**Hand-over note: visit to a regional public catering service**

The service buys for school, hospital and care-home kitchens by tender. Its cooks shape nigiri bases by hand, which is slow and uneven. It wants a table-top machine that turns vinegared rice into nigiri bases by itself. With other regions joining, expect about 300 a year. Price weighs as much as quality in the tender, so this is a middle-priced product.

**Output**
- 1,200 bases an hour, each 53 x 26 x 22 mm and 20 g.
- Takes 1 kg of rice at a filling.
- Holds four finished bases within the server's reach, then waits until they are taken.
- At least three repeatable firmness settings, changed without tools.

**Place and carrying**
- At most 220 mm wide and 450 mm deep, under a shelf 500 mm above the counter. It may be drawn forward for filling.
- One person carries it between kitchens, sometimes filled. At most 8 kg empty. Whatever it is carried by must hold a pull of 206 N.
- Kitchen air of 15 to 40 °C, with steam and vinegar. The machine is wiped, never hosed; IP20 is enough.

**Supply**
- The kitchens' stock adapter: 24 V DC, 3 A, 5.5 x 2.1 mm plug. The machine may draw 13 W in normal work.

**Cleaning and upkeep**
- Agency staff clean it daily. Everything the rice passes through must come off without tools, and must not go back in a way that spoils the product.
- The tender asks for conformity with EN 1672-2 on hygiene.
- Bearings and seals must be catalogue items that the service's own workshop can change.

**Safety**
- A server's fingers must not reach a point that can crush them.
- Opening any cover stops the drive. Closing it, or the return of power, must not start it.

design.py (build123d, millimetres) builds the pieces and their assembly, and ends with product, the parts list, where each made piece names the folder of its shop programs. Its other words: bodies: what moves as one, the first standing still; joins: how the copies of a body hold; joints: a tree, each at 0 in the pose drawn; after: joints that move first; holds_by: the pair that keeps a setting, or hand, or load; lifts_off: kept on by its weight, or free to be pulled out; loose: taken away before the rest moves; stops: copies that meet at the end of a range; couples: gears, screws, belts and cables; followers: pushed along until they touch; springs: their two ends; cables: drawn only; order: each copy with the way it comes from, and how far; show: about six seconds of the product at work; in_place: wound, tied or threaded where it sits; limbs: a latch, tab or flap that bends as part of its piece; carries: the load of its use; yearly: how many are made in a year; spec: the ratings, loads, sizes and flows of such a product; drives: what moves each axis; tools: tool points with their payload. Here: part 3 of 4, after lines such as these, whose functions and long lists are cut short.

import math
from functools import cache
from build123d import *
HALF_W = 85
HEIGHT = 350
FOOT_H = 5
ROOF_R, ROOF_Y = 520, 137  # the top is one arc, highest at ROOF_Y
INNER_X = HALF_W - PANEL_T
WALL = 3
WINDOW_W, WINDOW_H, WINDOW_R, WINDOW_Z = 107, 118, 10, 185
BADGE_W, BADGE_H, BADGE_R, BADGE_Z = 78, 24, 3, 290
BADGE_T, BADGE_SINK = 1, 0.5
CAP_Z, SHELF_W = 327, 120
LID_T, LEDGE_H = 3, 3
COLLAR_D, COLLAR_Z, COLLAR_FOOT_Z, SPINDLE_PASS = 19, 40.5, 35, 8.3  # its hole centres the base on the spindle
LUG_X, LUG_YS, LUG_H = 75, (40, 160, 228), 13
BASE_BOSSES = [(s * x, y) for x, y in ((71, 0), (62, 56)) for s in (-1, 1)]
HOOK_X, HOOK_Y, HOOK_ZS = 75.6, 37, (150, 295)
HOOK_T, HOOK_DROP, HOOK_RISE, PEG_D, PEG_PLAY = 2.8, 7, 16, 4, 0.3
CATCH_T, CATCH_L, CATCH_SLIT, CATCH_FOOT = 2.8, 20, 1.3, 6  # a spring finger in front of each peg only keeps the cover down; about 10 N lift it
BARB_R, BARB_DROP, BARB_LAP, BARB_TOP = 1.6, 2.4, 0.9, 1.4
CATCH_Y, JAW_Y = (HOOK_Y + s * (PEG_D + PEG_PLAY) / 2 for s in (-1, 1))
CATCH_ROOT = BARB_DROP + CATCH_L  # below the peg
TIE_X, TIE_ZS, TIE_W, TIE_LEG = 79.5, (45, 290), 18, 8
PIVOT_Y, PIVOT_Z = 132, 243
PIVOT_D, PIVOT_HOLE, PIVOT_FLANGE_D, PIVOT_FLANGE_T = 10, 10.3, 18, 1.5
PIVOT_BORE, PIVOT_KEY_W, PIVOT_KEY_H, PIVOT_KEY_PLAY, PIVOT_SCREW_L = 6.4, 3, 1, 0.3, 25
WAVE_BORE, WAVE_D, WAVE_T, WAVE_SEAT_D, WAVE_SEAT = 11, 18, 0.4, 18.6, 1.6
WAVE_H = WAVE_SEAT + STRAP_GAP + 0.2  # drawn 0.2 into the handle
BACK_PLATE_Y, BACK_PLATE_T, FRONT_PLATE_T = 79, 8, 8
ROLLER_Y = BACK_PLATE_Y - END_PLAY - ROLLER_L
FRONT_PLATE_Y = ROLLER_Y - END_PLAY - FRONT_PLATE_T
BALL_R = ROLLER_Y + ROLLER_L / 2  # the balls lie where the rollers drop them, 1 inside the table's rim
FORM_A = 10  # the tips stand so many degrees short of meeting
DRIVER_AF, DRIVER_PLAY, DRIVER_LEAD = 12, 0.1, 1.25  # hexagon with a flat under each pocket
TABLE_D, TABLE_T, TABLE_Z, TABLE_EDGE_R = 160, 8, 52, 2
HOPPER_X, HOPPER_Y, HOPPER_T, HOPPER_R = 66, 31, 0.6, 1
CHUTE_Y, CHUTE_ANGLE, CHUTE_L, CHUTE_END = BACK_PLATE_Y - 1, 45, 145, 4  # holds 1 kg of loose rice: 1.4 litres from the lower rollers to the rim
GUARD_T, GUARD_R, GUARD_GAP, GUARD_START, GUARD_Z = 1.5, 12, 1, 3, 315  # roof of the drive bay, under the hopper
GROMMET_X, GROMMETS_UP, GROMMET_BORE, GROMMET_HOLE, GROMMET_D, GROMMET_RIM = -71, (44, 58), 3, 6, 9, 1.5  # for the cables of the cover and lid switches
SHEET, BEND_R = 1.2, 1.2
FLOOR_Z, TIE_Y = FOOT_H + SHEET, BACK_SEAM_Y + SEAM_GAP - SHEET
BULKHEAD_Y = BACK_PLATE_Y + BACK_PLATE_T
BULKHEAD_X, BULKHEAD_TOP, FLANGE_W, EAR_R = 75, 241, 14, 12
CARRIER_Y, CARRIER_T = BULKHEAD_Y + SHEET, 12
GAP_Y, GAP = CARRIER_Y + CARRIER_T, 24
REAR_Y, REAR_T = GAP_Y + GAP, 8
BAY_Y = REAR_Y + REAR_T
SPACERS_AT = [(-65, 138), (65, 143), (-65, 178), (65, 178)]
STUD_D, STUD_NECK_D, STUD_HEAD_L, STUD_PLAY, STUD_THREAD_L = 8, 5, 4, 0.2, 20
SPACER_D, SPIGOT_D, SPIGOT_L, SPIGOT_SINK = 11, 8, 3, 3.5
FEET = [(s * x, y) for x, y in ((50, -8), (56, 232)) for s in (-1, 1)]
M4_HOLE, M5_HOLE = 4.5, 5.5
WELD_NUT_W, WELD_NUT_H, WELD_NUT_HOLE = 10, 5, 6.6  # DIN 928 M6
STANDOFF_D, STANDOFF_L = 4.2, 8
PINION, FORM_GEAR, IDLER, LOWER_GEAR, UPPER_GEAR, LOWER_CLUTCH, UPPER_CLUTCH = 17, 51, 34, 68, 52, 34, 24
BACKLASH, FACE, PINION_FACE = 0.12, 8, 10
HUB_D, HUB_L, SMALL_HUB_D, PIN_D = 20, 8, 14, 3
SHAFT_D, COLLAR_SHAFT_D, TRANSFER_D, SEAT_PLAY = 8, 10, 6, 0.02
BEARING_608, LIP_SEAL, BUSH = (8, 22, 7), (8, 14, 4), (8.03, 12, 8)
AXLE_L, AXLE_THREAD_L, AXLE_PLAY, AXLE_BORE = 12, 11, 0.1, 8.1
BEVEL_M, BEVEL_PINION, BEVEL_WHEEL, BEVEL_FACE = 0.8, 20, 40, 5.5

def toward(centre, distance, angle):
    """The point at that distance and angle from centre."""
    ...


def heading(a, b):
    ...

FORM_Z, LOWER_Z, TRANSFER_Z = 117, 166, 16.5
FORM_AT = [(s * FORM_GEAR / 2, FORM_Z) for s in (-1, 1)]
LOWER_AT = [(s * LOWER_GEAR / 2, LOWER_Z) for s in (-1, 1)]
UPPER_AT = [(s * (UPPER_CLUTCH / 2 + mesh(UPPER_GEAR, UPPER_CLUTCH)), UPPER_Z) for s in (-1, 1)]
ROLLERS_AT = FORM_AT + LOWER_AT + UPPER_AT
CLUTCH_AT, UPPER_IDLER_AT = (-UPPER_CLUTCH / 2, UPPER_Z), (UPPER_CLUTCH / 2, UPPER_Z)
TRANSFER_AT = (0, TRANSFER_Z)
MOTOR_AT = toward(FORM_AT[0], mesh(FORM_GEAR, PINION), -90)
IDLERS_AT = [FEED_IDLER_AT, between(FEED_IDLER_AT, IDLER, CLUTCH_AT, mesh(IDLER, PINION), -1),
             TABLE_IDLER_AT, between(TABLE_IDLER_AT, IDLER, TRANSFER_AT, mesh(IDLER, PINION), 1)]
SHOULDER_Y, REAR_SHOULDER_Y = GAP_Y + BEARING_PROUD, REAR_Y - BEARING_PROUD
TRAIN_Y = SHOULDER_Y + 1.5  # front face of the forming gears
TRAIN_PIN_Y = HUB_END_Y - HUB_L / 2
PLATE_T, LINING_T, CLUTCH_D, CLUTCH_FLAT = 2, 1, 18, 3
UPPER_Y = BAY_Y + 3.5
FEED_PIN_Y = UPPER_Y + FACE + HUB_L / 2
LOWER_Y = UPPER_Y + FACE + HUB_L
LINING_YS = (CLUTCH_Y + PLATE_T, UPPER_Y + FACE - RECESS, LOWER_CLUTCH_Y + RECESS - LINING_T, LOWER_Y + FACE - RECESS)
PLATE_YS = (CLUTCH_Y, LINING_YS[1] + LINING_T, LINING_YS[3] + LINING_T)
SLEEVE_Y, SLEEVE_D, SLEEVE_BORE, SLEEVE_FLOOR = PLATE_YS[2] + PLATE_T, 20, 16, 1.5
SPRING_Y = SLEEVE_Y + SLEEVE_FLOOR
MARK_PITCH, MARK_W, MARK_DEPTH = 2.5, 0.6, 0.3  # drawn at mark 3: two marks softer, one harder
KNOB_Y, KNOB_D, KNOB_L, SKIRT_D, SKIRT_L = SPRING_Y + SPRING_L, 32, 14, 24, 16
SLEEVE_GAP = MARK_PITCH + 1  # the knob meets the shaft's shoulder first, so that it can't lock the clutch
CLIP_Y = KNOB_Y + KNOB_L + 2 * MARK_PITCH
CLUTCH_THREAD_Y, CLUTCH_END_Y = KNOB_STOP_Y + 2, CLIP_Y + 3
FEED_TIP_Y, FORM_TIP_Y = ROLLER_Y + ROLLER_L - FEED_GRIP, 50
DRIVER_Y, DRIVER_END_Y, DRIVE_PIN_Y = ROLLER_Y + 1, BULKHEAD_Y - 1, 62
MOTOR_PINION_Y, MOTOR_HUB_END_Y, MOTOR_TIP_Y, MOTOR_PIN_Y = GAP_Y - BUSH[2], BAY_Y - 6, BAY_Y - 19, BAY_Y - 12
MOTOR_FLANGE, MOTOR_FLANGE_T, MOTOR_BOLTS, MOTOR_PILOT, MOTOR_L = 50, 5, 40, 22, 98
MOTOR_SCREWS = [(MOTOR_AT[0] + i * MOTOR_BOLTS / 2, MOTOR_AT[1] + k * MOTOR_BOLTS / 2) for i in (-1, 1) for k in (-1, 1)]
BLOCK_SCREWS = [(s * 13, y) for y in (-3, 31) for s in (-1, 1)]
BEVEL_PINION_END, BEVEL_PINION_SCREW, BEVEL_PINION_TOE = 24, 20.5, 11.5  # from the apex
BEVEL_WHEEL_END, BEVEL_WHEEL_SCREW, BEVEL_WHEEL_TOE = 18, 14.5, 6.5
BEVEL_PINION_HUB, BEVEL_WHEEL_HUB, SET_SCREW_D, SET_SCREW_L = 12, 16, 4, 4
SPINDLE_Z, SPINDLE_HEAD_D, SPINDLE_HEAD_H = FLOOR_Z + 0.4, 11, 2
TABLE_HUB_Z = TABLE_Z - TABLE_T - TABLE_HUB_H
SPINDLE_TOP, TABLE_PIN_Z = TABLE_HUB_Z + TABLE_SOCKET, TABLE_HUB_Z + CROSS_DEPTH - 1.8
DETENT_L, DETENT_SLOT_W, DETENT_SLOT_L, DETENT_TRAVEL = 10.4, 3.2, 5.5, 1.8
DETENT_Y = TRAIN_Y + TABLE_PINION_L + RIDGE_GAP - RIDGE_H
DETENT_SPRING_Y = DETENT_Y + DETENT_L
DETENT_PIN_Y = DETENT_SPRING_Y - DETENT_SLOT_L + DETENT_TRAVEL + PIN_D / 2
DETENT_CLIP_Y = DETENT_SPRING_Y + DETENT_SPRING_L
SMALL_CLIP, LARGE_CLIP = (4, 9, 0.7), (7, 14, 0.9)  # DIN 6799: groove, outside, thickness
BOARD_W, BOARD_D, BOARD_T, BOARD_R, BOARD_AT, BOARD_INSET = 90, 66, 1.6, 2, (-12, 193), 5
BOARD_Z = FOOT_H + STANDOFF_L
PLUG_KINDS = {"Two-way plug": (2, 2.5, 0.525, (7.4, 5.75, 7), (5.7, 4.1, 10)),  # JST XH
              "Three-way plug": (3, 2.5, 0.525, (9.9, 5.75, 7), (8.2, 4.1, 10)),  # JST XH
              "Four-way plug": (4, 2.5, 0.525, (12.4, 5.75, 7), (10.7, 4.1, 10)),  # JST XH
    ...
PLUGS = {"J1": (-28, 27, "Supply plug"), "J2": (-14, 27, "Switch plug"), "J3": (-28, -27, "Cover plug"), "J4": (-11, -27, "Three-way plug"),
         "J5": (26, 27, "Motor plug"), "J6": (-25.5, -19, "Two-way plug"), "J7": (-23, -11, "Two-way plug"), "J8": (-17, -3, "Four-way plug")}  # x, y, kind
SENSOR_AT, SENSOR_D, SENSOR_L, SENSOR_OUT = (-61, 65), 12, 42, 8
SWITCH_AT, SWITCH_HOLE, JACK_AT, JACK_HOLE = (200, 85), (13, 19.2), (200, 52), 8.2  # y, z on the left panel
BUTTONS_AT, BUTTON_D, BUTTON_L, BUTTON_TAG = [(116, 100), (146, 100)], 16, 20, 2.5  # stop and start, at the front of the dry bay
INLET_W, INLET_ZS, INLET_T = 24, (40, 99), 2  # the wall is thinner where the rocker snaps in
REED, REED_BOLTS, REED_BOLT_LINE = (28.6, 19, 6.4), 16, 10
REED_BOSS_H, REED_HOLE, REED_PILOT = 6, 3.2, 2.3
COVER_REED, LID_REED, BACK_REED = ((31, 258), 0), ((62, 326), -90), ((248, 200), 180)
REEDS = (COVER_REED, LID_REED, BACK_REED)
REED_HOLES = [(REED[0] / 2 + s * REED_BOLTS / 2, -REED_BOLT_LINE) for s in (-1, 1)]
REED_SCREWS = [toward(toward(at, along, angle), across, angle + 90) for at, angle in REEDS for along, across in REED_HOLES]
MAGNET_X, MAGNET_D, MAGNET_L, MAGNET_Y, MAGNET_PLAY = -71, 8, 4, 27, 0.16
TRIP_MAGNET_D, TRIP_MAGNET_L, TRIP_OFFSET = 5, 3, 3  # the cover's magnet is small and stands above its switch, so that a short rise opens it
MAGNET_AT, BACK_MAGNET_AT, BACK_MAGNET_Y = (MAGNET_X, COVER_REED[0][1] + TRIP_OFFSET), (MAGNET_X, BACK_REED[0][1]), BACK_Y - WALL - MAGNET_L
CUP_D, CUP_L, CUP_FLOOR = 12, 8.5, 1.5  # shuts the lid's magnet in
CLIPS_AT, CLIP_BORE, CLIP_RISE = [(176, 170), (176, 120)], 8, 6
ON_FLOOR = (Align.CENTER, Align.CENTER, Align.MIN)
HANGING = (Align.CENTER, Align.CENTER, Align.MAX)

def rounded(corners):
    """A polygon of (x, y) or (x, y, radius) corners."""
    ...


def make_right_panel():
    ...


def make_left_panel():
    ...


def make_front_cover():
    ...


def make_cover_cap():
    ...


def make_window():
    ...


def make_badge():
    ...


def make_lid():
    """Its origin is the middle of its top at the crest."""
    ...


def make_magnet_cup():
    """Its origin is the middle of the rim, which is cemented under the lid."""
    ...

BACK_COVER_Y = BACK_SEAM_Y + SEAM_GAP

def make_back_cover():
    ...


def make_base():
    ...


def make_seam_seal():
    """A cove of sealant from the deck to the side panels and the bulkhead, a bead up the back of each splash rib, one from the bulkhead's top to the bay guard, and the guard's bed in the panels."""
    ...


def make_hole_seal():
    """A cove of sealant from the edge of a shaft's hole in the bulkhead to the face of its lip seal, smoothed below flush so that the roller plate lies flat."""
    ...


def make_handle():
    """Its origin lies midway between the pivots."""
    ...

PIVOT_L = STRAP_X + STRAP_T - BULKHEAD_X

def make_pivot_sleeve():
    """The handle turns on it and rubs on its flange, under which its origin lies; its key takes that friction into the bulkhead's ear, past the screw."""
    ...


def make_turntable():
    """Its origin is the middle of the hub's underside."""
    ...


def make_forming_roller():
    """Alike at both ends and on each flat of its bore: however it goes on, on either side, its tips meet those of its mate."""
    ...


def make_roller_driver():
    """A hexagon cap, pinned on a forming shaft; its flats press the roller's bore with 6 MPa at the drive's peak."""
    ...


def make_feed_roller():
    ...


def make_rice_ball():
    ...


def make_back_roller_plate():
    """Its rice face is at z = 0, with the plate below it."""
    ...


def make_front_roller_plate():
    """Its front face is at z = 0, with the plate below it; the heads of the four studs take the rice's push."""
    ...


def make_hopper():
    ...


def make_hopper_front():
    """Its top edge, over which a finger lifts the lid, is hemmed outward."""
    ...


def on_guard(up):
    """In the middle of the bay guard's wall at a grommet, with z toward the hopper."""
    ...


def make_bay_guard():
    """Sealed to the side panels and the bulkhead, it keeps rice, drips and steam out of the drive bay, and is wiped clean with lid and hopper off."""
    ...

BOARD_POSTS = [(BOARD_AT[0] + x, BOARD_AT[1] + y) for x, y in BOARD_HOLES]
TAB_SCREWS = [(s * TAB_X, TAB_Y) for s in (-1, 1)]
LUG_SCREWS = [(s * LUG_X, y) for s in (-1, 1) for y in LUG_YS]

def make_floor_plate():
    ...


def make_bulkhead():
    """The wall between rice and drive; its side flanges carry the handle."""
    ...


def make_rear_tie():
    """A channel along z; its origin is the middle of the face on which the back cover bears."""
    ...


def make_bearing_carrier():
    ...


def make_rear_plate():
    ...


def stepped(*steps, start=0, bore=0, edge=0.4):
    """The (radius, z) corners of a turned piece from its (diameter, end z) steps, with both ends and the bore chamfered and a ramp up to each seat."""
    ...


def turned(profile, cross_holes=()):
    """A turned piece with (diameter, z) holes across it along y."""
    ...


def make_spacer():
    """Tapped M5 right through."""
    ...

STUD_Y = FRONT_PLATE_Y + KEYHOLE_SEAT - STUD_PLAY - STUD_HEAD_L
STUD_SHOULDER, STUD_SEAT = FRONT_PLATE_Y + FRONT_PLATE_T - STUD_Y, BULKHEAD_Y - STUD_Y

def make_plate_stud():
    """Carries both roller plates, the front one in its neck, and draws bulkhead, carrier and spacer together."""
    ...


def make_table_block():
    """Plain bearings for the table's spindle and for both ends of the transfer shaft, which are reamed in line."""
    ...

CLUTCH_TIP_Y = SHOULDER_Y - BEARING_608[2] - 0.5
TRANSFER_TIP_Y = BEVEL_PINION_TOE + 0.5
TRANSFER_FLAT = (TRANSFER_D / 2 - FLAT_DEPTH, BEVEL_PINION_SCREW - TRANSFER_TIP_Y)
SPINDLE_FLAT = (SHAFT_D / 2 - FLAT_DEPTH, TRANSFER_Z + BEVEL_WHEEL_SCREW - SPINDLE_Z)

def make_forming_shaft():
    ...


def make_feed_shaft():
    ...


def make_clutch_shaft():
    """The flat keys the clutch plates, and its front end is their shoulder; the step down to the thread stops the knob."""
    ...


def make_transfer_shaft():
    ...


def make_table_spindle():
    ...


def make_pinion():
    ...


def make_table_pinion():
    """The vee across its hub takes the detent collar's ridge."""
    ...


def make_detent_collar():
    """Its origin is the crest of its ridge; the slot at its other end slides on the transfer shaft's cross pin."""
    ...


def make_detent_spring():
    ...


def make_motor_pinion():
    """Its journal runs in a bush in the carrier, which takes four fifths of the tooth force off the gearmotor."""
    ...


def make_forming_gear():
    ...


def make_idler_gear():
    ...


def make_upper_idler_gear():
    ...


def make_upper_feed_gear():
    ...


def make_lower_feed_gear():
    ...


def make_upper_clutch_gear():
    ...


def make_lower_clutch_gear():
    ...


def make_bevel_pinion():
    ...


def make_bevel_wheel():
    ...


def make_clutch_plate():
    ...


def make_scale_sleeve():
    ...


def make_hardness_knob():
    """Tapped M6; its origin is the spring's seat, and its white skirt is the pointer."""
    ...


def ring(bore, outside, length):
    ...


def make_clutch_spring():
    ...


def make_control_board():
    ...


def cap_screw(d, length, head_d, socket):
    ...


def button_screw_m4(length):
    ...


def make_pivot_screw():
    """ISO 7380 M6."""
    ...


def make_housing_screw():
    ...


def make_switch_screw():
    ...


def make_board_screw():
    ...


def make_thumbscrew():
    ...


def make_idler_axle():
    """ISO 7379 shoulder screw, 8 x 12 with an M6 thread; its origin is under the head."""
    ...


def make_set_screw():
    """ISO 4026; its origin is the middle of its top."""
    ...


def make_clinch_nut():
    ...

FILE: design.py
def make_weld_nut():
    with BuildPart() as nut:
        with BuildSketch():
            RectangleRounded(WELD_NUT_W, WELD_NUT_W, 1)
            Circle(3, mode=Mode.SUBTRACT)
        extrude(amount=WELD_NUT_H)
    return nut.part


def hex_nut(d, across, height):
    with BuildPart() as nut:
        with BuildSketch():
            RegularPolygon(across / 2, 6, major_radius=False)
            Circle(d / 2, mode=Mode.SUBTRACT)
        extrude(amount=height)
    return nut.part


def spring_pin(d, length):
    """ISO 8752, centred on its origin."""
    return turned(stepped((d, length / 2), start=-length / 2, bore=0.55 * d, edge=0.15))


def make_drive_pin():
    """ISO 8740, centred on its origin; its grooves hold it in a drilled hole."""
    return turned(stepped((PIN_D, DRIVER_AF / 2), start=-DRIVER_AF / 2, edge=0.3))


def make_wave_spring():
    pitch = (WAVE_H - WAVE_T) / 2
    with BuildPart() as spring:
        with Locations([(0, 0, k * pitch) for k in range(3)]):
            add(ring(WAVE_BORE, WAVE_D, WAVE_T))
        for k in range(2):
            with Locations((0, 0, k * pitch)), PolarLocations((WAVE_BORE + WAVE_D) / 4, 3, start_angle=60 * k):
                Box(2, WAVE_T, pitch, align=ON_FLOOR)
    return spring.part


def e_clip(groove, outside, thickness):
    with BuildPart() as clip:
        with BuildSketch():
            Circle(outside / 2)
            Circle(groove / 2, mode=Mode.SUBTRACT)
            Rectangle(outside, 0.85 * groove, align=(Align.MIN, Align.CENTER), mode=Mode.SUBTRACT)
        extrude(amount=thickness)
    return clip.part


def bearing_rings(size):
    """The inner ring with its raceway, and the outer ring with seals and the row of balls that runs in it."""
    bore, outside, width = size
    land, edge, r = bore / 2 + 0.15 * (outside - bore), outside / 2 - 0.14 * (outside - bore), outside / 2
    race = lambda play: [(land + play, 0.3 * width + play), (land - 0.6 + play, 0.4 * width + play), (land - 0.6 + play, 0.6 * width - play), (land + play, 0.7 * width - play)]
    inner = [(bore / 2, 0), (land, 0), *race(0), (land, width), (bore / 2, width)]
    outer = [(land + 0.02, 0.3), *race(0.02), (land + 0.02, width - 0.3), (edge, width - 0.3), (edge, width), (r, width), (r, 0), (edge, 0), (edge, 0.3)]
    return turned(inner), turned(outer)


def make_lip_seal():
    """Its closed face, with the wiper lip, is at z = 0; its open side is at the far end."""
    r, outer, width = LIP_SEAL[0] / 2, LIP_SEAL[1] / 2, LIP_SEAL[2]
    return turned([(r, 0), (outer, 0), (outer, width), (outer - 1, width), (outer - 1, 1), (r + 1, 1), (r + 0.8, width - 0.5), (r, width - 0.5), (r, width - 1.5), (r + 0.3, 1), (r, 0.5)])


FOOT_WEB = 2.2


def make_rubber_foot():
    return turned([(2.2, 0), (10, 0), (8.5, -FOOT_H), (4.5, -FOOT_H), (4.5, -FOOT_WEB), (2.2, -FOOT_WEB)])


MOTOR_TAGS = [(s * 11, 0) for s in (-1, 1)]


def make_gearmotor_case():
    """Its origin is the middle of the mounting face, with the motor toward +z."""
    with BuildPart() as case:
        with BuildSketch():
            RectangleRounded(MOTOR_FLANGE, MOTOR_FLANGE, 4)
            with GridLocations(MOTOR_BOLTS, MOTOR_BOLTS, 2, 2):
                Circle(M4_HOLE / 2, mode=Mode.SUBTRACT)
        extrude(amount=MOTOR_FLANGE_T)
        add(turned(stepped((MOTOR_PILOT - 0.04, 0), (42, 43), (37, MOTOR_L - 3), (12, MOTOR_L), start=-3)))
        with Locations((0, 0, -3)):
            Cylinder(SHAFT_D / 2 + 0.02, 23, align=ON_FLOOR, mode=Mode.SUBTRACT)
        with Locations([(x, y, MOTOR_L - 3) for x, y in MOTOR_TAGS]):
            Box(2, 4, 4, align=ON_FLOOR)
    return case.part


def make_gearmotor_output():
    return turned(stepped((SHAFT_D - SEAT_PLAY, 19.9), start=MOTOR_TIP_Y - BAY_Y), [(PIN_D, MOTOR_PIN_Y - BAY_Y)])


def make_table_sensor():
    """An M12 barrel with its lens at the origin."""
    return turned(stepped((9, 1), (SENSOR_D, SENSOR_L - 6), (9, SENSOR_L)))


def make_guard_switch():
    """A flange-mount reed switch; its origin is its sensing end, on the mounting face."""
    length, width, height = REED
    with BuildPart() as switch:
        with Locations((0, 4)):
            Box(length, width, 3, align=(Align.MIN, Align.MAX, Align.MIN))
        Box(length, 8, height, align=(Align.MIN, Align.CENTER, Align.MIN))
        with Locations(REED_HOLES):
            Hole(REED_HOLE / 2)
    return switch.part


def disc_magnet(d, length):
    return turned(stepped((d, length), edge=0.2))


def make_grommet():
    """Its origin is the middle of its groove."""
    half = GUARD_T / 2
    return turned(stepped((GROMMET_D, -half), (GROMMET_HOLE, half), (GROMMET_D, half + GROMMET_RIM), start=-half - GROMMET_RIM, bore=GROMMET_BORE))


def push_button(cap_d, cap_h):
    """A 16 mm panel button with two solder tags; its origin is under the bezel."""
    with BuildPart() as button:
        add(turned(stepped((14, -11), (BUTTON_D, 0), (19, 2), (cap_d, 2 + cap_h), start=4 - BUTTON_L)))
        with Locations([(s * BUTTON_TAG, 0, -BUTTON_L) for s in (-1, 1)]):
            Box(0.6, 2.8, 4, align=ON_FLOOR)
    return button.part


def make_power_switch():
    with BuildPart() as switch:
        Box(21, 15, 2, align=ON_FLOOR)
        Box(19, 12.7, 11, align=HANGING)
        with Locations([(s * 3.5, 0, -11) for s in (-1, 1)]):
            Box(0.8, 4.8, 6, align=HANGING)
        extrude(Plane.XZ * rounded([(-8.3, 2), (8.3, 2), (8.3, 5), (-8.3, 3)]), amount=5, both=True)
    return switch.part


def make_power_jack():
    return turned([(0, -13), (3.25, -13), (3.25, -8), (4, -8), (4, 0), (5, 0), (5, 2), (2.85, 2), (2.85, -7), (1, -7), (1, 0), (0, 0)])


def plug(kind):
    """A header with its keyed plug in it."""
    *_, header, housing = PLUG_KINDS[kind]
    with BuildPart() as piece:
        Box(*header, align=ON_FLOOR)
        Box(*housing, align=ON_FLOOR)
    return piece.part


def make_cable_clip():
    with BuildPart() as clip:
        Box(14, 14, 1.5, align=ON_FLOOR)
        Box(CLIP_BORE + 3, 6, CLIP_RISE + CLIP_BORE / 2 + 1.5, align=ON_FLOOR)
        with Locations((0, 0, CLIP_RISE)):
            Cylinder(CLIP_BORE / 2, 14, rotation=(90, 0, 0), mode=Mode.SUBTRACT)
    return clip.part


# ================================================================ Assembly
def rearward(at, y, angle=0):
    """At (x, z) and y, with z to the back, turned by angle anticlockwise as seen from the front."""
    return Pos(at[0], y, at[1]) * Rot(-90, 0, 0) * Rot(0, 0, -angle)


def forward(at, y, angle=0):
    """The same with z to the front."""
    return Pos(at[0], y, at[1]) * Rot(90, 0, 0) * Rot(0, 0, angle)


def sideways(side, x, at):
    """At (y, z) and x, with z toward that side."""
    return Pos(x, *at) * Rot(0, side * 90, 0)


def from_below(at, z):
    return Pos(*at, z) * Rot(180, 0, 0)


def across(place, z):
    """A pin that lies across a shaft at z, along the shaft's y."""
    return place * Pos(0, 0, z) * Rot(90, 0, 0)


def on_flat(shaft, flat):
    """A set screw whose tip bears on that flat of a shaft."""
    return shaft * Pos(0, -flat[0] - SET_SCREW_L, flat[1]) * Rot(90, 0, 0)


def meshed(at, angle, teeth, other, other_teeth):
    """The angle at which the other gear stands in mesh."""
    way, pitch = heading(at, other), 360 / other_teeth
    return (way + 180 + ((way - angle) * teeth / 360 + 0.5) * pitch + pitch / 2) % pitch - pitch / 2


MOTOR_A = meshed(FORM_AT[0], FORM_A, FORM_GEAR, MOTOR_AT, PINION)

FEED_IDLER_A = meshed(FORM_AT[0], FORM_A, FORM_GEAR, IDLERS_AT[0], IDLER)
TABLE_IDLER_A = meshed(MOTOR_AT, MOTOR_A, PINION, IDLERS_AT[2], IDLER)
IDLER_AS = [FEED_IDLER_A, meshed(IDLERS_AT[0], FEED_IDLER_A, IDLER, IDLERS_AT[1], IDLER), TABLE_IDLER_A, meshed(IDLERS_AT[2], TABLE_IDLER_A, IDLER, IDLERS_AT[3], IDLER)]
CLUTCH_A = meshed(IDLERS_AT[1], IDLER_AS[1], IDLER, CLUTCH_AT, PINION)
TRANSFER_A = meshed(IDLERS_AT[3], IDLER_AS[3], IDLER, TRANSFER_AT, PINION)
TABLE_A = ((TRANSFER_A - 90) * BEVEL_PINION / 360 % 1 + 0.5) * 360 / BEVEL_WHEEL
UPPER_IDLER_A = meshed(CLUTCH_AT, 0, UPPER_CLUTCH, UPPER_IDLER_AT, UPPER_CLUTCH)
LOWER_LEFT_A = meshed(CLUTCH_AT, 0, LOWER_CLUTCH, LOWER_AT[0], LOWER_GEAR)
FEED_AS = [LOWER_LEFT_A, meshed(LOWER_AT[0], LOWER_LEFT_A, LOWER_GEAR, LOWER_AT[1], LOWER_GEAR),
           meshed(CLUTCH_AT, 0, UPPER_CLUTCH, UPPER_AT[0], UPPER_GEAR), meshed(UPPER_IDLER_AT, UPPER_IDLER_A, UPPER_CLUTCH, UPPER_AT[1], UPPER_GEAR)]
FEEDS = list(zip(LOWER_AT + UPPER_AT, FEED_AS))
FORMERS = list(zip(FORM_AT, (FORM_A, -FORM_A)))
CUP_LEAN = math.degrees(math.asin((ROOF_Y - LID_REED[0][0]) / ROOF_R))
BEARINGS = [rearward(at, y) for y in (SHOULDER_Y - BEARING_608[2], REAR_SHOULDER_Y) for at in ROLLERS_AT + [CLUTCH_AT]]
SIDES = (-1, 1)

if __name__ == "__main__":
    tie, stud, spacer, pivot_screw, foot = make_rear_tie(), make_plate_stud(), make_spacer(), make_pivot_screw(), make_rubber_foot()
    forming_shaft, feed_shaft, feed_roller, rice_ball = make_forming_shaft(), make_feed_shaft(), make_feed_roller(), make_rice_ball()
    forming_gear, idler, lower_gear, upper_gear = make_forming_gear(), make_idler_gear(), make_lower_feed_gear(), make_upper_feed_gear()
    (inner, outer), seal, forming_roller, driver = bearing_rings(BEARING_608), make_lip_seal(), make_forming_roller(), make_roller_driver()
    axle, clutch_plate, lining = make_idler_axle(), make_clutch_plate(), ring(8.4, CLUTCH_D, LINING_T)
    long_pin, short_pin, drive_pin = spring_pin(PIN_D, HUB_D), spring_pin(PIN_D, SMALL_HUB_D), make_drive_pin()
    nut_m4, weld_nut, standoff, sensor_nut = make_clinch_nut(), make_weld_nut(), ring(3, STANDOFF_D, STANDOFF_L), hex_nut(SENSOR_D, 17, 4)
    long_tapper, short_tapper, button, thumbscrew = make_housing_screw(), make_switch_screw(), button_screw_m4(8), make_thumbscrew()
    motor_screw, spacer_screw, board_screw = cap_screw(4, 12, 7, 3), cap_screw(5, 16, 8.5, 4), make_board_screw()
    wave_spring, clip, set_screw, guard_switch, magnet = make_wave_spring(), make_cable_clip(), make_set_screw(), make_guard_switch(), disc_magnet(MAGNET_D, MAGNET_L)
    pivot_sleeve, hole_seal, grommet, button_nut, plug_2 = make_pivot_sleeve(), make_hole_seal(), make_grommet(), hex_nut(BUTTON_D, 19, 3), plug("Two-way plug")
    table, transfer = Rot(0, 0, TABLE_A), rearward(TRANSFER_AT, TRANSFER_TIP_Y, TRANSFER_A)
    under_lid = Pos(MAGNET_X, ROOF_Y, HEIGHT - ROOF_R) * Rot(CUP_LEAN, 0, 0) * Pos(0, 0, ROOF_R - LID_T - 0.02)
    on_board = lambda ref: Pos(BOARD_AT[0] + PLUGS[ref][0], BOARD_AT[1] + PLUGS[ref][1], BOARD_Z + BOARD_T)
    assembly = Compound(children=[
        Pos(0, 0, FOOT_H) * make_floor_plate(),  # Floor plate-1
        Pos(0, 0, 0) * make_bulkhead(),  # Bulkhead-1
        rearward((0, 0), GAP_Y) * make_bearing_carrier(),  # Bearing carrier-1
        forward((0, 0), REAR_Y) * make_rear_plate(),  # Rear plate-1
        *[rearward(at, GAP_Y) * spacer for at in SPACERS_AT],  # Spacer
        *[rearward(at, STUD_Y) * stud for at in SPACERS_AT],  # Plate stud
        *[rearward(at, BAY_Y) * spacer_screw for at in SPACERS_AT],  # Spacer screw
        *[Pos(0, BACK_COVER_Y, z) * Rot(0, 90, 0) * Rot(0, 0, 180) * tie for z in TIE_ZS],  # Rear tie
        *[Pos(*at, FOOT_H) * foot for at in FEET],  # Rubber foot
        *[Pos(*at, FLOOR_Z) * nut_m4 for at in FEET],  # Clinch nut M4
        *[Pos(*at, FLOOR_Z + SHEET) * nut_m4 for at in TAB_SCREWS],  # Clinch nut M4
        *[forward((0, z), TIE_Y) * nut_m4 for z in TIE_ZS],  # Clinch nut M4
        *[sideways(-s, s * (BULKHEAD_X - SHEET), (PIVOT_Y, PIVOT_Z)) * weld_nut for s in SIDES],  # Weld nut
        *[from_below(at, FOOT_H - FOOT_WEB) * button for at in FEET],  # Floor screw
        *[from_below(at, FOOT_H) * button for at in TAB_SCREWS],  # Floor screw
        *[from_below(at, FOOT_H) * long_tapper for at in BLOCK_SCREWS + BASE_BOSSES + LUG_SCREWS],  # Housing screw
        *[rearward((s * LUG_X, z), BACK_COVER_Y) * long_tapper for z in TIE_ZS for s in SIDES],  # Housing screw
        *[sideways(1, REED_BOSS_H + 3 - INNER_X, at) * short_tapper for at in REED_SCREWS],  # Switch screw
        # Housing
        Pos(0, 0, 0) * make_base(),  # Base-1
        Pos(0, 0, 0) * make_left_panel(),  # Left panel-1
        Pos(0, 0, 0) * make_right_panel(),  # Right panel-1
        Pos(0, 0, 0) * make_seam_seal(),  # Seam seal-1
        Pos(0, 0, 0) * make_front_cover(),  # Front cover-1
        Pos(0, 0, CAP_Z) * make_cover_cap(),  # Cover cap-1
        rearward((0, WINDOW_Z), WALL) * make_window(),  # Window-1
        forward((0, BADGE_Z), BADGE_SINK) * make_badge(),  # Badge-1
        Pos(0, 0, 0) * make_bay_guard(),  # Bay guard-1
        *[on_guard(up) * grommet for up in GROMMETS_UP],  # Grommet
        Pos(0, 0, 0) * make_back_cover(),  # Back cover-1
        *[rearward((0, z), BACK_COVER_Y + WALL) * thumbscrew for z in TIE_ZS],  # Thumbscrew
        Pos(0, ROOF_Y, HEIGHT) * make_lid(),  # Lid-1
        under_lid * make_magnet_cup(),  # Magnet cup-1
        Pos(0, PIVOT_Y, PIVOT_Z) * make_handle(),  # Handle-1
        *[sideways(s, s * (BULKHEAD_X + PIVOT_L), (PIVOT_Y, PIVOT_Z)) * pivot_sleeve for s in SIDES],  # Pivot sleeve
        *[sideways(s, s * (BULKHEAD_X + PIVOT_L + PIVOT_FLANGE_T), (PIVOT_Y, PIVOT_Z)) * pivot_screw for s in SIDES],  # Pivot screw
        *[sideways(s, s * (HALF_W - WAVE_SEAT), (PIVOT_Y, PIVOT_Z)) * wave_spring for s in SIDES],  # Wave spring
        # Rice path
        Pos(0, 0, 0) * make_hopper(),  # Hopper-1
        forward((0, 0), HOPPER_Y) * make_hopper_front(),  # Hopper front-1
        forward((0, 0), BACK_PLATE_Y) * make_back_roller_plate(),  # Back roller plate-1
        forward((0, 0), FRONT_PLATE_Y) * make_front_roller_plate(),  # Front roller plate-1
        *[rearward(at, ROLLER_Y, a) * forming_roller for at, a in FORMERS],  # Forming roller
        *[rearward(at, ROLLER_Y, a) * feed_roller for at, a in FEEDS],  # Feed roller
        table * Pos(0, 0, TABLE_HUB_Z) * make_turntable(),  # Turntable-1
        *[place * Pos(BALL_R, 0, TABLE_Z) * rice_ball for place in PolarLocations(0, 4)],  # Rice ball
        # Shafts and bearings
        *[rearward(at, FORM_TIP_Y, a) * forming_shaft for at, a in FORMERS],  # Forming shaft
        *[rearward(at, DRIVER_Y, a) * driver for at, a in FORMERS],  # Roller driver
        *[across(rearward(at, DRIVE_PIN_Y, a), 0) * drive_pin for at, a in FORMERS],  # Drive pin
        *[rearward(at, FEED_TIP_Y, a) * feed_shaft for at, a in FEEDS],  # Feed shaft
        rearward(CLUTCH_AT, CLUTCH_TIP_Y, CLUTCH_A) * make_clutch_shaft(),  # Clutch shaft-1
        transfer * make_transfer_shaft(),  # Transfer shaft-1
        table * Pos(0, 0, SPINDLE_Z) * make_table_spindle(),  # Table spindle-1
        Pos(0, 0, FLOOR_Z) * make_table_block(),  # Table block-1
        *[place * inner for place in BEARINGS],  # Bearing inner ring
        *[place * outer for place in BEARINGS],  # Bearing outer ring
        rearward(MOTOR_AT, MOTOR_PINION_Y) * ring(*BUSH),  # Pinion bush-1
        *[rearward(at, BULKHEAD_Y) * hole_seal for at in ROLLERS_AT],  # Hole seal
        *[rearward(at, CARRIER_Y) * seal for at in ROLLERS_AT],  # Lip seal
        from_below((0, 0), COLLAR_Z) * seal,  # Lip seal-7
        # Gear train
        rearward(MOTOR_AT, BAY_Y) * make_gearmotor_case(),  # Gearmotor case-1
        rearward(MOTOR_AT, BAY_Y, MOTOR_A) * make_gearmotor_output(),  # Gearmotor output-1
        *[rearward(at, BAY_Y + MOTOR_FLANGE_T) * motor_screw for at in MOTOR_SCREWS],  # Motor screw
        rearward(MOTOR_AT, MOTOR_PINION_Y, MOTOR_A) * make_motor_pinion(),  # Motor pinion-1
        rearward(CLUTCH_AT, SHOULDER_Y, CLUTCH_A) * make_pinion(),  # Pinion-1
        *[rearward(at, TRAIN_Y, a) * forming_gear for at, a in FORMERS],  # Forming gear
        *[rearward(at, GAP_Y + AXLE_PLAY, a) * idler for at, a in zip(IDLERS_AT, IDLER_AS)],  # Idler gear
        rearward(UPPER_IDLER_AT, BAY_Y + AXLE_PLAY, UPPER_IDLER_A) * make_upper_idler_gear(),  # Upper idler gear-1
        *[rearward(at, GAP_Y + AXLE_L) * axle for at in IDLERS_AT],  # Idler axle
        rearward(UPPER_IDLER_AT, BAY_Y + AXLE_L) * axle,  # Idler axle-5
        *[forward(at, LOWER_Y + FACE, a) * lower_gear for at, a in FEEDS[:2]],  # Lower feed gear
        *[rearward(at, UPPER_Y, a) * upper_gear for at, a in FEEDS[2:]],  # Upper feed gear
        rearward(TRANSFER_AT, 0, TRANSFER_A) * make_bevel_pinion(),  # Bevel pinion-1
        table * Pos(0, 0, TRANSFER_Z) * make_bevel_wheel(),  # Bevel wheel-1
        on_flat(transfer, TRANSFER_FLAT) * set_screw,  # Set screw-1
        on_flat(table * Pos(0, 0, SPINDLE_Z), SPINDLE_FLAT) * set_screw,  # Set screw-2
        *[across(rearward(at, TRAIN_PIN_Y, a), 0) * long_pin for at, a in FORMERS],  # Long spring pin
        *[across(rearward(at, FEED_PIN_Y, a), 0) * long_pin for at, a in FEEDS],  # Long spring pin
        across(rearward(MOTOR_AT, MOTOR_PIN_Y, MOTOR_A), 0) * short_pin,  # Short spring pin-1
        across(rearward(CLUTCH_AT, TRAIN_PIN_Y, CLUTCH_A), 0) * short_pin,  # Short spring pin-2
        across(rearward(TRANSFER_AT, DETENT_PIN_Y, TRANSFER_A), 0) * short_pin,  # Short spring pin-3
        across(table, TABLE_PIN_Z) * short_pin,  # Short spring pin-4
        # Overload detent of the table
        rearward(TRANSFER_AT, TRAIN_Y, TRANSFER_A) * make_table_pinion(),  # Table pinion-1
        rearward(TRANSFER_AT, DETENT_Y, TRANSFER_A) * make_detent_collar(),  # Detent collar-1
        rearward(TRANSFER_AT, DETENT_SPRING_Y) * make_detent_spring(),  # Detent spring-1
        rearward(TRANSFER_AT, DETENT_CLIP_Y, -90) * e_clip(*LARGE_CLIP),  # Large E-clip-1
        # Clutch
        *[rearward(CLUTCH_AT, y, CLUTCH_A) * clutch_plate for y in PLATE_YS],  # Clutch plate
        *[rearward(CLUTCH_AT, y) * lining for y in LINING_YS],  # Friction washer
        rearward(CLUTCH_AT, UPPER_Y) * make_upper_clutch_gear(),  # Upper clutch gear-1
        forward(CLUTCH_AT, LOWER_Y + FACE) * make_lower_clutch_gear(),  # Lower clutch gear-1
        rearward(CLUTCH_AT, SLEEVE_Y) * make_scale_sleeve(),  # Scale sleeve-1
        rearward(CLUTCH_AT, SPRING_Y) * make_clutch_spring(),  # Clutch spring-1
        rearward(CLUTCH_AT, KNOB_Y) * make_hardness_knob(),  # Hardness knob-1
        rearward(CLUTCH_AT, CLIP_Y, -90) * e_clip(*SMALL_CLIP),  # E-clip-1
        # Electrics
        Pos(*BOARD_AT, BOARD_Z) * make_control_board(),  # Control board-1
        *[Pos(*at, FOOT_H) * standoff for at in BOARD_POSTS],  # Standoff
        *[Pos(*at, BOARD_Z + BOARD_T) * board_screw for at in BOARD_POSTS],  # Board screw
        *[on_board(ref) * plug_2 for ref in ("J6", "J7")],  # Two-way plug
        on_board("J4") * plug("Three-way plug"),  # Three-way plug-1
        on_board("J8") * plug("Four-way plug"),  # Four-way plug-1
        on_board("J3") * plug("Cover plug"),  # Cover plug-1
        on_board("J1") * plug("Supply plug"),  # Supply plug-1
        on_board("J2") * plug("Switch plug"),  # Switch plug-1
        on_board("J5") * plug("Motor plug"),  # Motor plug-1
        rearward(SENSOR_AT, BULKHEAD_Y - SENSOR_OUT) * make_table_sensor(),  # Table sensor-1
        *[rearward(SENSOR_AT, y, 30) * sensor_nut for y in (BULKHEAD_Y - 4, CARRIER_Y)],  # Sensor nut
        *[Plane.YZ.location * Pos(*at, REED_BOSS_H - INNER_X) * Rot(0, 0, a) * guard_switch for at, a in REEDS],  # Guard switch
        forward(MAGNET_AT, MAGNET_Y) * disc_magnet(TRIP_MAGNET_D, TRIP_MAGNET_L),  # Cover magnet-1
        under_lid * Pos(0, 0, CUP_FLOOR - CUP_L) * magnet,  # Magnet-1
        rearward(BACK_MAGNET_AT, BACK_MAGNET_Y) * magnet,  # Magnet-2
        sideways(-1, -HALF_W, BUTTONS_AT[0]) * push_button(15, 5),  # Stop button-1
        sideways(-1, -HALF_W, BUTTONS_AT[1]) * push_button(13, 0.5),  # Start button-1
        *[sideways(1, -INNER_X, at) * button_nut for at in BUTTONS_AT],  # Button nut
        sideways(-1, -HALF_W, SWITCH_AT) * make_power_switch(),  # Power switch-1
        sideways(-1, -HALF_W, JACK_AT) * make_power_jack(),  # Power jack-1
        sideways(1, INLET_T - HALF_W, JACK_AT) * hex_nut(8, 13, 4),  # Jack nut-1
        *[Plane.YZ.location * Pos(*at, -INNER_X) * clip for at in CLIPS_AT],  # Cable clip
    ])


# ================================================================ Product
def copies(name, last, first=1):
    return [f"{name}-{k}" for k in range(first, last + 1)]


def made(name, material, finish, **more):
    return {name: {"folder": name.lower().replace(" ", "_"), "material": material, "finish": finish, **more}}


def bought(name, what, finish=None, **more):
    return {name: {"bought": what, **({"finish": finish} if finish else {}), **more}}


def thread(male, d, pitch, z0, z1, at=(0, 0)):
    return {"male": male, "d": d, "pitch": pitch, "from": [*at, z0], "to": [*at, z1]}


def hub_thread(bore, hub, z):
    return {"male": False, "d": SET_SCREW_D, "pitch": 0.7, "from": [0, -hub / 2, z], "to": [0, -bore / 2, z]}


def hinge(name, at, y=GAP_Y):
    return {"name": name, "type": "hinge", "on": "frame", "moves": name, "at": [at[0], y, at[1]], "axis": [0, 1, 0]}


def geared(follows, drive, teeth, drive_teeth, wheel, drive_wheel):
    return {"follows": follows, "drive": drive, "ratio": -drive_teeth / teeth, "between": [wheel, drive_wheel]}


def put(names, way, travel):
    return {"put": [names] if isinstance(names, str) else names, "from": list(way), "travel": travel}


def pin_way(angle, side=1):
    """The line of a cross pin in a shaft that stands at that angle."""
    x, z = toward((0, 0), side, 90 + angle)
    return x, 0, z


def wire(d, colour, *points):
    return {"d": d, "finish": f"{colour} plastic", "through": [["frame", list(at), list(way)] for at, way in points]}


def plug_top(ref, way=0):
    x, y, kind = PLUGS[ref]
    _, pitch, _, _, housing = PLUG_KINDS[kind]
    return BOARD_AT[0] + x + way * pitch / 2, BOARD_AT[1] + y, BOARD_Z + BOARD_T + housing[2]


def reed_tail(reed):
    """Where a guard switch's cable leaves it, and which way."""
    at, angle = reed
    return (REED_X, *toward(at, REED[0], angle)), (0, *toward((0, 0), 1, angle))


def down_the_wall(ref, place):
    """A guard switch's cable, at its place in the two clips, and on to its plug."""
    x, y = toward((CLIP_RISE - INNER_X, CLIPS_AT[0][0]), 2, place)
    end = plug_top(ref)
    return ((x, y, CLIPS_AT[0][1] + 10), DOWN), ((x, y, CLIPS_AT[1][1] - 10), DOWN), ((x + 5, end[1] - 1, 68), (0.25, 0, -1)), ((end[0] - 13, end[1], 46), (0.8, 0, -0.6)), (end, DOWN)


def through_grommet(up):
    """A cable's way into and out of a grommet."""
    way = (0, *toward((0, 0), 1, CHUTE_ANGLE - 90))
    return [(tuple((on_guard(up) * Pos(0, 0, s * 2 * GROMMET_RIM)).position), way) for s in (1, -1)]


def button_wire(k, colour):
    """From a tag of the stop button (0, 1) or the start button (2, 3) to its way of plug J8."""
    (y, z), x, end = BUTTONS_AT[k // 2], BUTTON_L - HALF_W, plug_top("J8", 2 * k - 3)
    z += BUTTON_TAG * (2 * (k % 2) - 1)
    run = [((x + 6, y + 7, z), BACK), ((x + 7, 152, z - 10), BACK)][:2 - k // 2]
    return wire(1.6, colour, ((x, y, z), RIGHT), *run, ((x + 7 + k, 176, 82 + 2 * k), (0.1, 0.8, -0.6)), ((-48 + 2 * k, end[1], 56 + k), (0.6, 0.1, -0.8)), (end, DOWN))


REED_X = REED_BOSS_H + REED[2] / 2 - INNER_X
UP, DOWN, FRONT, BACK, LEFT, RIGHT = (0, 0, 1), (0, 0, -1), (0, -1, 0), (0, 1, 0), (-1, 0, 0), (1, 0, 0)
WHITE, STEEL = "#f2f1ee plastic", "stainless steel"
SS304, SS303, SS420, ALLOY, POM = "stainless steel 304", "stainless steel 303", "stainless steel 420", "alloy steel 42CrMo4", "acetal (POM)"
FEED_NAMES = ["lower feed left", "lower feed right", "upper feed left", "upper feed right"]
FEED_GEARS = copies("Lower feed gear", 2) + copies("Upper feed gear", 2)
IDLER_NAMES = ["feed idler 1", "feed idler 2", "table idler 1", "table idler 2"]
SHAFTS = copies("Forming shaft", 2) + copies("Feed shaft", 4) + ["Clutch shaft-1"]
CLUTCH_STACK = ["Clutch plate-1", "Friction washer-1", "Upper clutch gear-1", "Friction washer-2", "Clutch plate-2", "Friction washer-3", "Lower clutch gear-1", "Friction washer-4", "Clutch plate-3", "Scale sleeve-1", "Clutch spring-1"]
BOARD_PLUGS = copies("Two-way plug", 2) + ["Three-way plug-1", "Four-way plug-1", "Cover plug-1", "Supply plug-1", "Switch plug-1", "Motor plug-1"]
TABLE_PIN_WAY, CUP_WAY = (*toward((0, 0), 1, 90 + TABLE_A), 0), (0, *toward((0, 0), 1, 90 + CUP_LEAN))
IDLER_ASIDE = toward((0, 0), 5, heading(CLUTCH_AT, IDLERS_AT[1]))
inner_rings = lambda k: [f"Bearing inner ring-{k}", f"Bearing inner ring-{k + 7}"]
bearing = lambda k: [f"Bearing outer ring-{k}", f"Bearing inner ring-{k}"]
HANDLE_RANGE = [-129.6, 135.5]  # folded back and forward until the grip lies on the covers
CATCHES = {f"{level} {side} catch": (s * HOOK_X, z) for level, z in zip(("lower", "upper"), HOOK_ZS) for side, s in zip(("left", "right"), SIDES)}
CATCH_SWING = math.degrees(BARB_LAP / CATCH_L)
SEALANT = "food-grade silicone sealant"
GEARMOTOR = "DC gear motor 24 V 10 W, 250:1, 12 rpm, 1.5 N m rated, with cross-drilled shaft, thermal protector and suppression capacitors"

product = {
    "name": "Portable nigiri sushi robot",
    "yearly": 300,
    "pieces": {
        **made("Base", "ABS", WHITE), **made("Left panel", "ABS", WHITE), **made("Right panel", "ABS", WHITE),
        **made("Front cover", "ABS", WHITE), **made("Cover cap", "ABS", WHITE), **made("Back cover", "ABS", WHITE), **made("Lid", "ABS", WHITE),
        **made("Magnet cup", "ABS", WHITE),
        **made("Bay guard", "ABS", "black plastic"), **made("Window", "acrylic", "clear"), **made("Badge", SS304, STEEL),
        **made("Handle", "copolyester", "clear"),  # PETG sheet: tough, bends hot, and leaves the laser with a clear edge
        **made("Pivot sleeve", SS303, STEEL),
        # The black of hopper and bulkhead is a baked PTFE coat, not paint
        **made("Hopper", SS304, "black paint"), **made("Hopper front", SS304, "black paint"),
        **made("Front roller plate", "copolyester", "clear"),
        **made("Back roller plate", "HDPE", "grey plastic"), **made("Forming roller", "HDPE", WHITE), **made("Feed roller", "HDPE", WHITE), **made("Turntable", "HDPE", WHITE),
        **made("Floor plate", SS304, STEEL), **made("Bulkhead", SS304, "black paint"), **made("Rear tie", SS304, STEEL),
        **made("Bearing carrier", "aluminium 6061-T6", "aluminium"), **made("Rear plate", "aluminium 6061-T6", "aluminium"),
        **made("Spacer", SS303, STEEL, threads=[thread(False, 5, 0.8, -SPIGOT_L, GAP + SPIGOT_L)]),
        **made("Plate stud", SS303, STEEL, threads=[thread(True, 5, 0.8, STUD_SEAT + 6, STUD_SEAT + STUD_THREAD_L)]),
        **made("Table block", POM, "black plastic"),
        **made("Roller driver", SS303, STEEL), **made("Forming shaft", SS303, STEEL), **made("Feed shaft", SS303, STEEL), **made("Transfer shaft", SS303, STEEL), **made("Table spindle", SS303, STEEL),
        **made("Clutch shaft", SS303, STEEL, threads=[thread(True, 6, 1, CLUTCH_THREAD_Y - CLUTCH_TIP_Y, CLUTCH_END_Y - CLUTCH_TIP_Y)]),
        # The motor pinion is hardened to 52 HRC and the forming gears stay at 30. Only the gears ahead of the rear plate get NSF H1 grease;
        # the acetal ones behind it, next to the clutch, carry 25 N at most at 20 mm a second, and run dry
        **made("Motor pinion", ALLOY, "blackened steel"), **made("Forming gear", ALLOY, "blackened steel"), **made("Pinion", SS303, STEEL),
        **made("Table pinion", "brass C360", "brass"), **made("Detent collar", POM, WHITE), **made("Detent spring", SS304, STEEL),
        **made("Idler gear", POM, WHITE), **made("Upper idler gear", POM, WHITE), **made("Upper feed gear", POM, WHITE), **made("Lower feed gear", POM, WHITE),
        **made("Upper clutch gear", POM, WHITE), **made("Lower clutch gear", POM, WHITE),
        **made("Clutch plate", SS304, STEEL), **made("Scale sleeve", SS303, STEEL), **made("Clutch spring", SS304, STEEL),
        **made("Hardness knob", POM, WHITE, threads=[thread(False, 6, 1, 0, KNOB_L)]),
        **made("Control board", "FR4", "green plastic"),
        **bought("Rice ball", "nigiri rice ball 20 g", "#f6f3dc plastic", material="rice", grams=20, prop=True),
        **bought("Gearmotor case", GEARMOTOR, "zinc steel", grams=560),
        **bought("Gearmotor output", GEARMOTOR, STEEL, grams=20),
        **bought("Bevel pinion", "stock bevel gear, module 0.8, 20 teeth, 6 H7 bore, hub tapped M4", STEEL, material=SS303, grams=9, threads=[hub_thread(TRANSFER_D, BEVEL_PINION_HUB, BEVEL_PINION_SCREW)]),
        **bought("Bevel wheel", "stock bevel gear, module 0.8, 40 teeth, 8 H7 bore, hub tapped M4", "brass", material="brass C360", grams=32, threads=[hub_thread(SHAFT_D, BEVEL_WHEEL_HUB, BEVEL_WHEEL_SCREW)]),
        **bought("Set screw", "ISO4026 M4x4", STEEL),
        **bought("Bearing inner ring", "BEARING 608"), **bought("Bearing outer ring", "BEARING 608"),
        **bought("Pinion bush", "oil-filled sintered bronze bush 8 x 12 x 8", "bronze", material="sintered bronze", grams=3.3),
        **bought("Lip seal", "twin-lip radial shaft seal 8 x 14 x 4, rubber-cased, food-grade FKM", "black rubber", material="rubber FKM", grams=1),
        **bought("Seam seal", SEALANT, "white rubber", material="silicone", grams=8),
        **bought("Hole seal", SEALANT, "white rubber", material="silicone", grams=0.1),
        **bought("Grommet", "cable grommet, 3 bore, for a 6 hole in a 1.5 wall", "black rubber", material="silicone", grams=0.2),
        **bought("Friction washer", "friction washer 8.4 x 18 x 1, dry-running lining", "brown plastic", material="phenolic laminate", grams=0.3),
        **bought("Idler axle", "shoulder screw ISO 7379 8 x 12 M6, hardened and ground, with thread lock", STEEL, material=SS420, grams=11, threads=[thread(True, 6, 1, -AXLE_L, -AXLE_L - AXLE_THREAD_L)]),
        **bought("Long spring pin", "spring pin ISO 8752 3 x 20", STEEL, material="stainless spring steel 301", grams=0.7),
        **bought("Short spring pin", "spring pin ISO 8752 3 x 14", STEEL, material="stainless spring steel 301", grams=0.5),
        **bought("Drive pin", "grooved pin ISO 8740 3 x 12", STEEL, material=SS303, grams=0.65), **bought("E-clip", "DIN6799 4", STEEL), **bought("Large E-clip", "DIN6799 7", STEEL),

        **bought("Pivot screw", "button head screw ISO 7380 M6 x 25, with a nylon patch as thread lock", STEEL, material=SS304, grams=6.5, threads=[thread(True, 6, 1, 0, -PIVOT_SCREW_L)]),
        **bought("Spacer screw", "ISO4762 M5x16", STEEL), **bought("Motor screw", "ISO4762 M4x12", STEEL), **bought("Floor screw", "ISO7380 M4x8", STEEL),
        **bought("Housing screw", "TAPPING 3.5x13", STEEL), **bought("Switch screw", "TAPPING 2.9x9.5", STEEL), **bought("Board screw", "ISO7045 M3x6", STEEL),
        **bought("Thumbscrew", "knurled thumbscrew M4 x 10", STEEL, material=SS303, grams=10, threads=[thread(True, 4, 0.7, 0, -10)]),
        # Clinch parts are of the hardened kind that is sold for stainless sheet
        **bought("Clinch nut M4", "CLINCH M4", STEEL, material=SS420), **bought("Standoff", "STANDOFF M3x8", STEEL, material=SS420),
        **bought("Weld nut", "square weld nut DIN 928 M6", STEEL, material=SS304, grams=2.8, threads=[thread(False, 6, 1, 0, WELD_NUT_H)]),
        **bought("Wave spring", "crest-to-crest wave spring with shim ends 11 x 18 x 0.4, free height 3.8, 200 N at 2.6", STEEL, material="stainless spring steel 301", grams=1.6, flexible=True),
        **bought("Rubber foot", "screw-on rubber foot 20 x 5 with steel washer inside", "black rubber", material="rubber EPDM", grams=2),
        **bought("Table sensor", "photoelectric sensor M12, background suppression 50 mm, 24 V 20 mA, PNP dark-on, IP67", "black plastic", grams=25, threads=[thread(True, SENSOR_D, 1, 1, SENSOR_L - 6)]),
        **bought("Sensor nut", "sensor lock nut M12 x 1", "black plastic", material="PA6", grams=1, threads=[thread(False, SENSOR_D, 1, 0, 4)]),
        **bought("Guard switch", "reed proximity switch, flange mount, normally open, 100 V 0.5 A, opens 15 mm from an 8 x 4 magnet and 10 mm from a 5 x 3", "black plastic", grams=8),
        **bought("Stop button", "stop push button 16 mm, raised red cap, momentary, normally closed, IP65, 24 V 2 A", "#c0281e plastic", grams=7, threads=[thread(True, BUTTON_D, 1, 0, -11)]),
        **bought("Start button", "start push button 16 mm, flush green cap, momentary, normally open, IP65, 24 V 2 A", "green plastic", grams=6, threads=[thread(True, BUTTON_D, 1, 0, -11)]),
        **bought("Button nut", "push button lock nut M16 x 1", "black plastic", material="PA6", grams=0.5, threads=[thread(False, BUTTON_D, 1, 0, 3)]),
        **bought("Magnet", "MAGNET 8x4"), **bought("Cover magnet", "MAGNET 5x3"), **bought("Power switch", "SWITCH rocker"), **bought("Power jack", "JACK 5.5x2.1"), **bought("Jack nut", "ISO4035 M8x1"),
        # Each is a soldered header and the plug that pulls out of it, drawn as one
        **bought("Two-way plug", "JST XH 2-way header and plug, 3 A", WHITE, material="PA6", grams=0.6),
        **bought("Three-way plug", "JST XH 3-way header and plug, 3 A", WHITE, material="PA6", grams=0.8),
        **bought("Four-way plug", "JST XH 4-way header and plug, 3 A", WHITE, material="PA6", grams=1),
        **bought("Cover plug", "JST XA 2-way header and locking plug, 3 A", WHITE, material="PA6", grams=0.7),
        **bought("Supply plug", "JST VH 2-way header and locking plug, 10 A", WHITE, material="PA6", grams=1.5),
        **bought("Switch plug", "JST VH 3-way header and locking plug with no middle pin, 10 A", WHITE, material="PA6", grams=1.9),
        **bought("Motor plug", "Molex Micro-Fit 3.0 2-way header and locking plug, 5 A", "black plastic", material="PA6", grams=1.2),
        **bought("Cable clip", "self-adhesive cable clip for an 8 mm bundle", WHITE, material="PA6", grams=0.8),
    },
    "bodies": {
        "frame": ["Floor plate-1"],
        **{name: [f"{piece}-{k}" for piece in ("Forming shaft", "Forming roller", "Roller driver", "Drive pin", "Forming gear", "Long spring pin")] + inner_rings(k)
           for k, name in enumerate(("forming left", "forming right"), 1)},
        **{name: [f"Feed shaft-{k}", f"Feed roller-{k}", gear, f"Long spring pin-{k + 2}", *inner_rings(k + 2)] for k, (name, gear) in enumerate(zip(FEED_NAMES, FEED_GEARS), 1)},
        "motor": ["Gearmotor output-1", "Motor pinion-1", "Short spring pin-1"],
        **{name: [f"Idler gear-{k}"] for k, name in enumerate(IDLER_NAMES, 1)},
        # The two clutch gears turn with their shaft only until they slip on the friction washers
        "clutch": ["Clutch shaft-1", "Pinion-1", "Short spring pin-2", "E-clip-1", *inner_rings(7), *CLUTCH_STACK[:-3]],
        "pressure plate": CLUTCH_STACK[-3:],
        "hardness": ["Hardness knob-1"],
        "upper idler": ["Upper idler gear-1"],
        "table pinion": ["Table pinion-1"],
        "transfer": ["Transfer shaft-1", "Short spring pin-3", "Large E-clip-1", "Bevel pinion-1", "Set screw-1"],
        "detent": ["Detent collar-1", "Detent spring-1"],
        "table": ["Table spindle-1", "Bevel wheel-1", "Set screw-2", "Short spring pin-4", "Turntable-1", *copies("Rice ball", 4)],
        "handle": ["Handle-1"],
        "lid": ["Lid-1", "Magnet cup-1", "Magnet-1"],
        "front cover": ["Front cover-1", "Cover cap-1", "Window-1", "Badge-1", "Cover magnet-1"],
    },
    "joins": [
        # Clinch nuts and standoffs hold by the sheet that flows into their undercut, not by interference
        *[[nut, "Floor plate-1", "press"] for nut in copies("Clinch nut M4", 4) + copies("Standoff", 4)],
        *[[nut, "Bulkhead-1", "press"] for nut in copies("Clinch nut M4", 6, 5)],
        *[[nut, "Bulkhead-1", "weld"] for nut in copies("Weld nut", 2)],  # projection welds
        *[[f"Clinch nut M4-{k + 6}", f"Rear tie-{k}", "press"] for k in (1, 2)],
        *[[piece, "Bearing carrier-1", "press"] for piece in copies("Lip seal", 6) + ["Pinion bush-1"]],
        *[[piece, shaft, "press"] for k, shaft in enumerate(SHAFTS, 1) for piece in inner_rings(k)],
        ["Lip seal-7", "Base-1", "press"],
        # Spring pins, grooved pins and seals are sold oversize, and drawn at the size of their holes
        *[[f"Long spring pin-{k}", piece, "press"] for k, pair in enumerate(zip(SHAFTS, copies("Forming gear", 2) + FEED_GEARS), 1) for piece in pair],
        *[[f"Short spring pin-{k}", piece, "press"] for k, pair in enumerate(zip(["Gearmotor output-1", "Clutch shaft-1"], ["Motor pinion-1", "Pinion-1"]), 1) for piece in pair],
        ["Short spring pin-3", "Transfer shaft-1", "press"], ["Short spring pin-4", "Table spindle-1", "press"],
        *[[f"Drive pin-{k}", f"{piece}-{k}", "press"] for k in (1, 2) for piece in ("Forming shaft", "Roller driver")],
        ["E-clip-1", "Clutch shaft-1", "snap"], ["Large E-clip-1", "Transfer shaft-1", "snap"], ["Power switch-1", "Left panel-1", "snap"],
        *[[piece, "Bay guard-1", "snap"] for piece in copies("Grommet", 2)],
        *[[piece, "Bulkhead-1", "glue"] for piece in copies("Hole seal", 6)],
        ["Hopper front-1", "Hopper-1", "weld"],  # TIG corner seams, ground smooth
        *[[piece, "Front cover-1", "glue"] for piece in ("Cover cap-1", "Window-1", "Badge-1", "Cover magnet-1")],
        ["Magnet-1", "Magnet cup-1", "glue"], ["Magnet cup-1", "Lid-1", "glue"], ["Magnet-2", "Back cover-1", "glue"],
        *[["Front roller plate-1", stud, "rests"] for stud in copies("Plate stud", 4)],
        *[[piece, "Left panel-1", "glue"] for piece in copies("Cable clip", 2)],
        *[[piece, "Control board-1", "solder"] for piece in BOARD_PLUGS],
        ["Hopper-1", "Left panel-1", "rests"], ["Hopper-1", "Right panel-1", "rests"],
        ["Turntable-1", "Table spindle-1", "rests"],
        *[[ball, "Turntable-1", "rests"] for ball in copies("Rice ball", 4)],
    ],
    "joints": [
        hinge("forming left", FORM_AT[0]), hinge("forming right", FORM_AT[1]),
        *[hinge(name, at) for name, at in zip(FEED_NAMES + IDLER_NAMES, LOWER_AT + UPPER_AT + IDLERS_AT)],
        hinge("motor", MOTOR_AT, BAY_Y), hinge("clutch", CLUTCH_AT), hinge("upper idler", UPPER_IDLER_AT, UPPER_Y), hinge("table pinion", TRANSFER_AT, TRAIN_Y), hinge("transfer", TRANSFER_AT),
        {"name": "table", "type": "hinge", "on": "frame", "moves": "table", "at": [0, 0, TRANSFER_Z], "axis": [0, 0, 1]},
        {"name": "pressure plate", "type": "slide", "on": "clutch", "moves": "pressure plate", "at": [CLUTCH_AT[0], SLEEVE_Y, CLUTCH_AT[1]], "axis": [0, 1, 0], "range": [0, SLEEVE_GAP]},
        {"name": "detent", "type": "slide", "on": "transfer", "moves": "detent", "at": [TRANSFER_AT[0], DETENT_Y, TRANSFER_AT[1]], "axis": [0, 1, 0], "range": [0, DETENT_TRAVEL]},
        {"name": "hardness", "type": "screw", "on": "clutch", "moves": "hardness", "at": [CLUTCH_AT[0], KNOB_Y, CLUTCH_AT[1]], "axis": [0, 1, 0], "pitch": 1,
         "range": [-360 * MARK_PITCH, 720 * MARK_PITCH], "holds_by": ["Clutch spring-1", "Hardness knob-1"]},
        {"name": "handle", "type": "hinge", "on": "frame", "moves": "handle", "at": [0, PIVOT_Y, PIVOT_Z], "axis": [1, 0, 0], "range": HANDLE_RANGE, "holds_by": ["Wave spring-2", "Handle-1"]},
        {"name": "lid", "type": "slide", "on": "frame", "moves": "lid", "at": [0, ROOF_Y, HEIGHT], "axis": [0, 0, 1], "range": [0, 40], "loose": True, "after": {"handle": -100}},
        # The cover rises by HOOK_LIFT and then comes off to the front; only the rise on its pegs is a joint
        {"name": "front cover", "type": "slide", "on": "frame", "moves": "front cover", "at": [0, HOOK_Y, HOOK_ZS[1]], "axis": [0, 0, 1], "range": [0, HOOK_DROP], "lifts_off": True},
    ],
    "limbs": [{"name": name, "of": "Front cover-1", "box": [[x - HOOK_T, CATCH_Y - CATCH_T - CATCH_SLIT / 2, z - CATCH_ROOT], [x + HOOK_T, HOOK_Y, z - BARB_DROP + BARB_TOP + CATCH_SLIT / 2]],
               "at": [x, CATCH_Y - CATCH_T / 2, z - CATCH_ROOT], "axis": [1, 0, 0], "range": [0, CATCH_SWING]} for name, (x, z) in CATCHES.items()],
    "followers": [{"joint": name, "between": ["Front cover-1", "Left panel-1" if x < 0 else "Right panel-1"], "toward": -1} for name, (x, _) in CATCHES.items()],
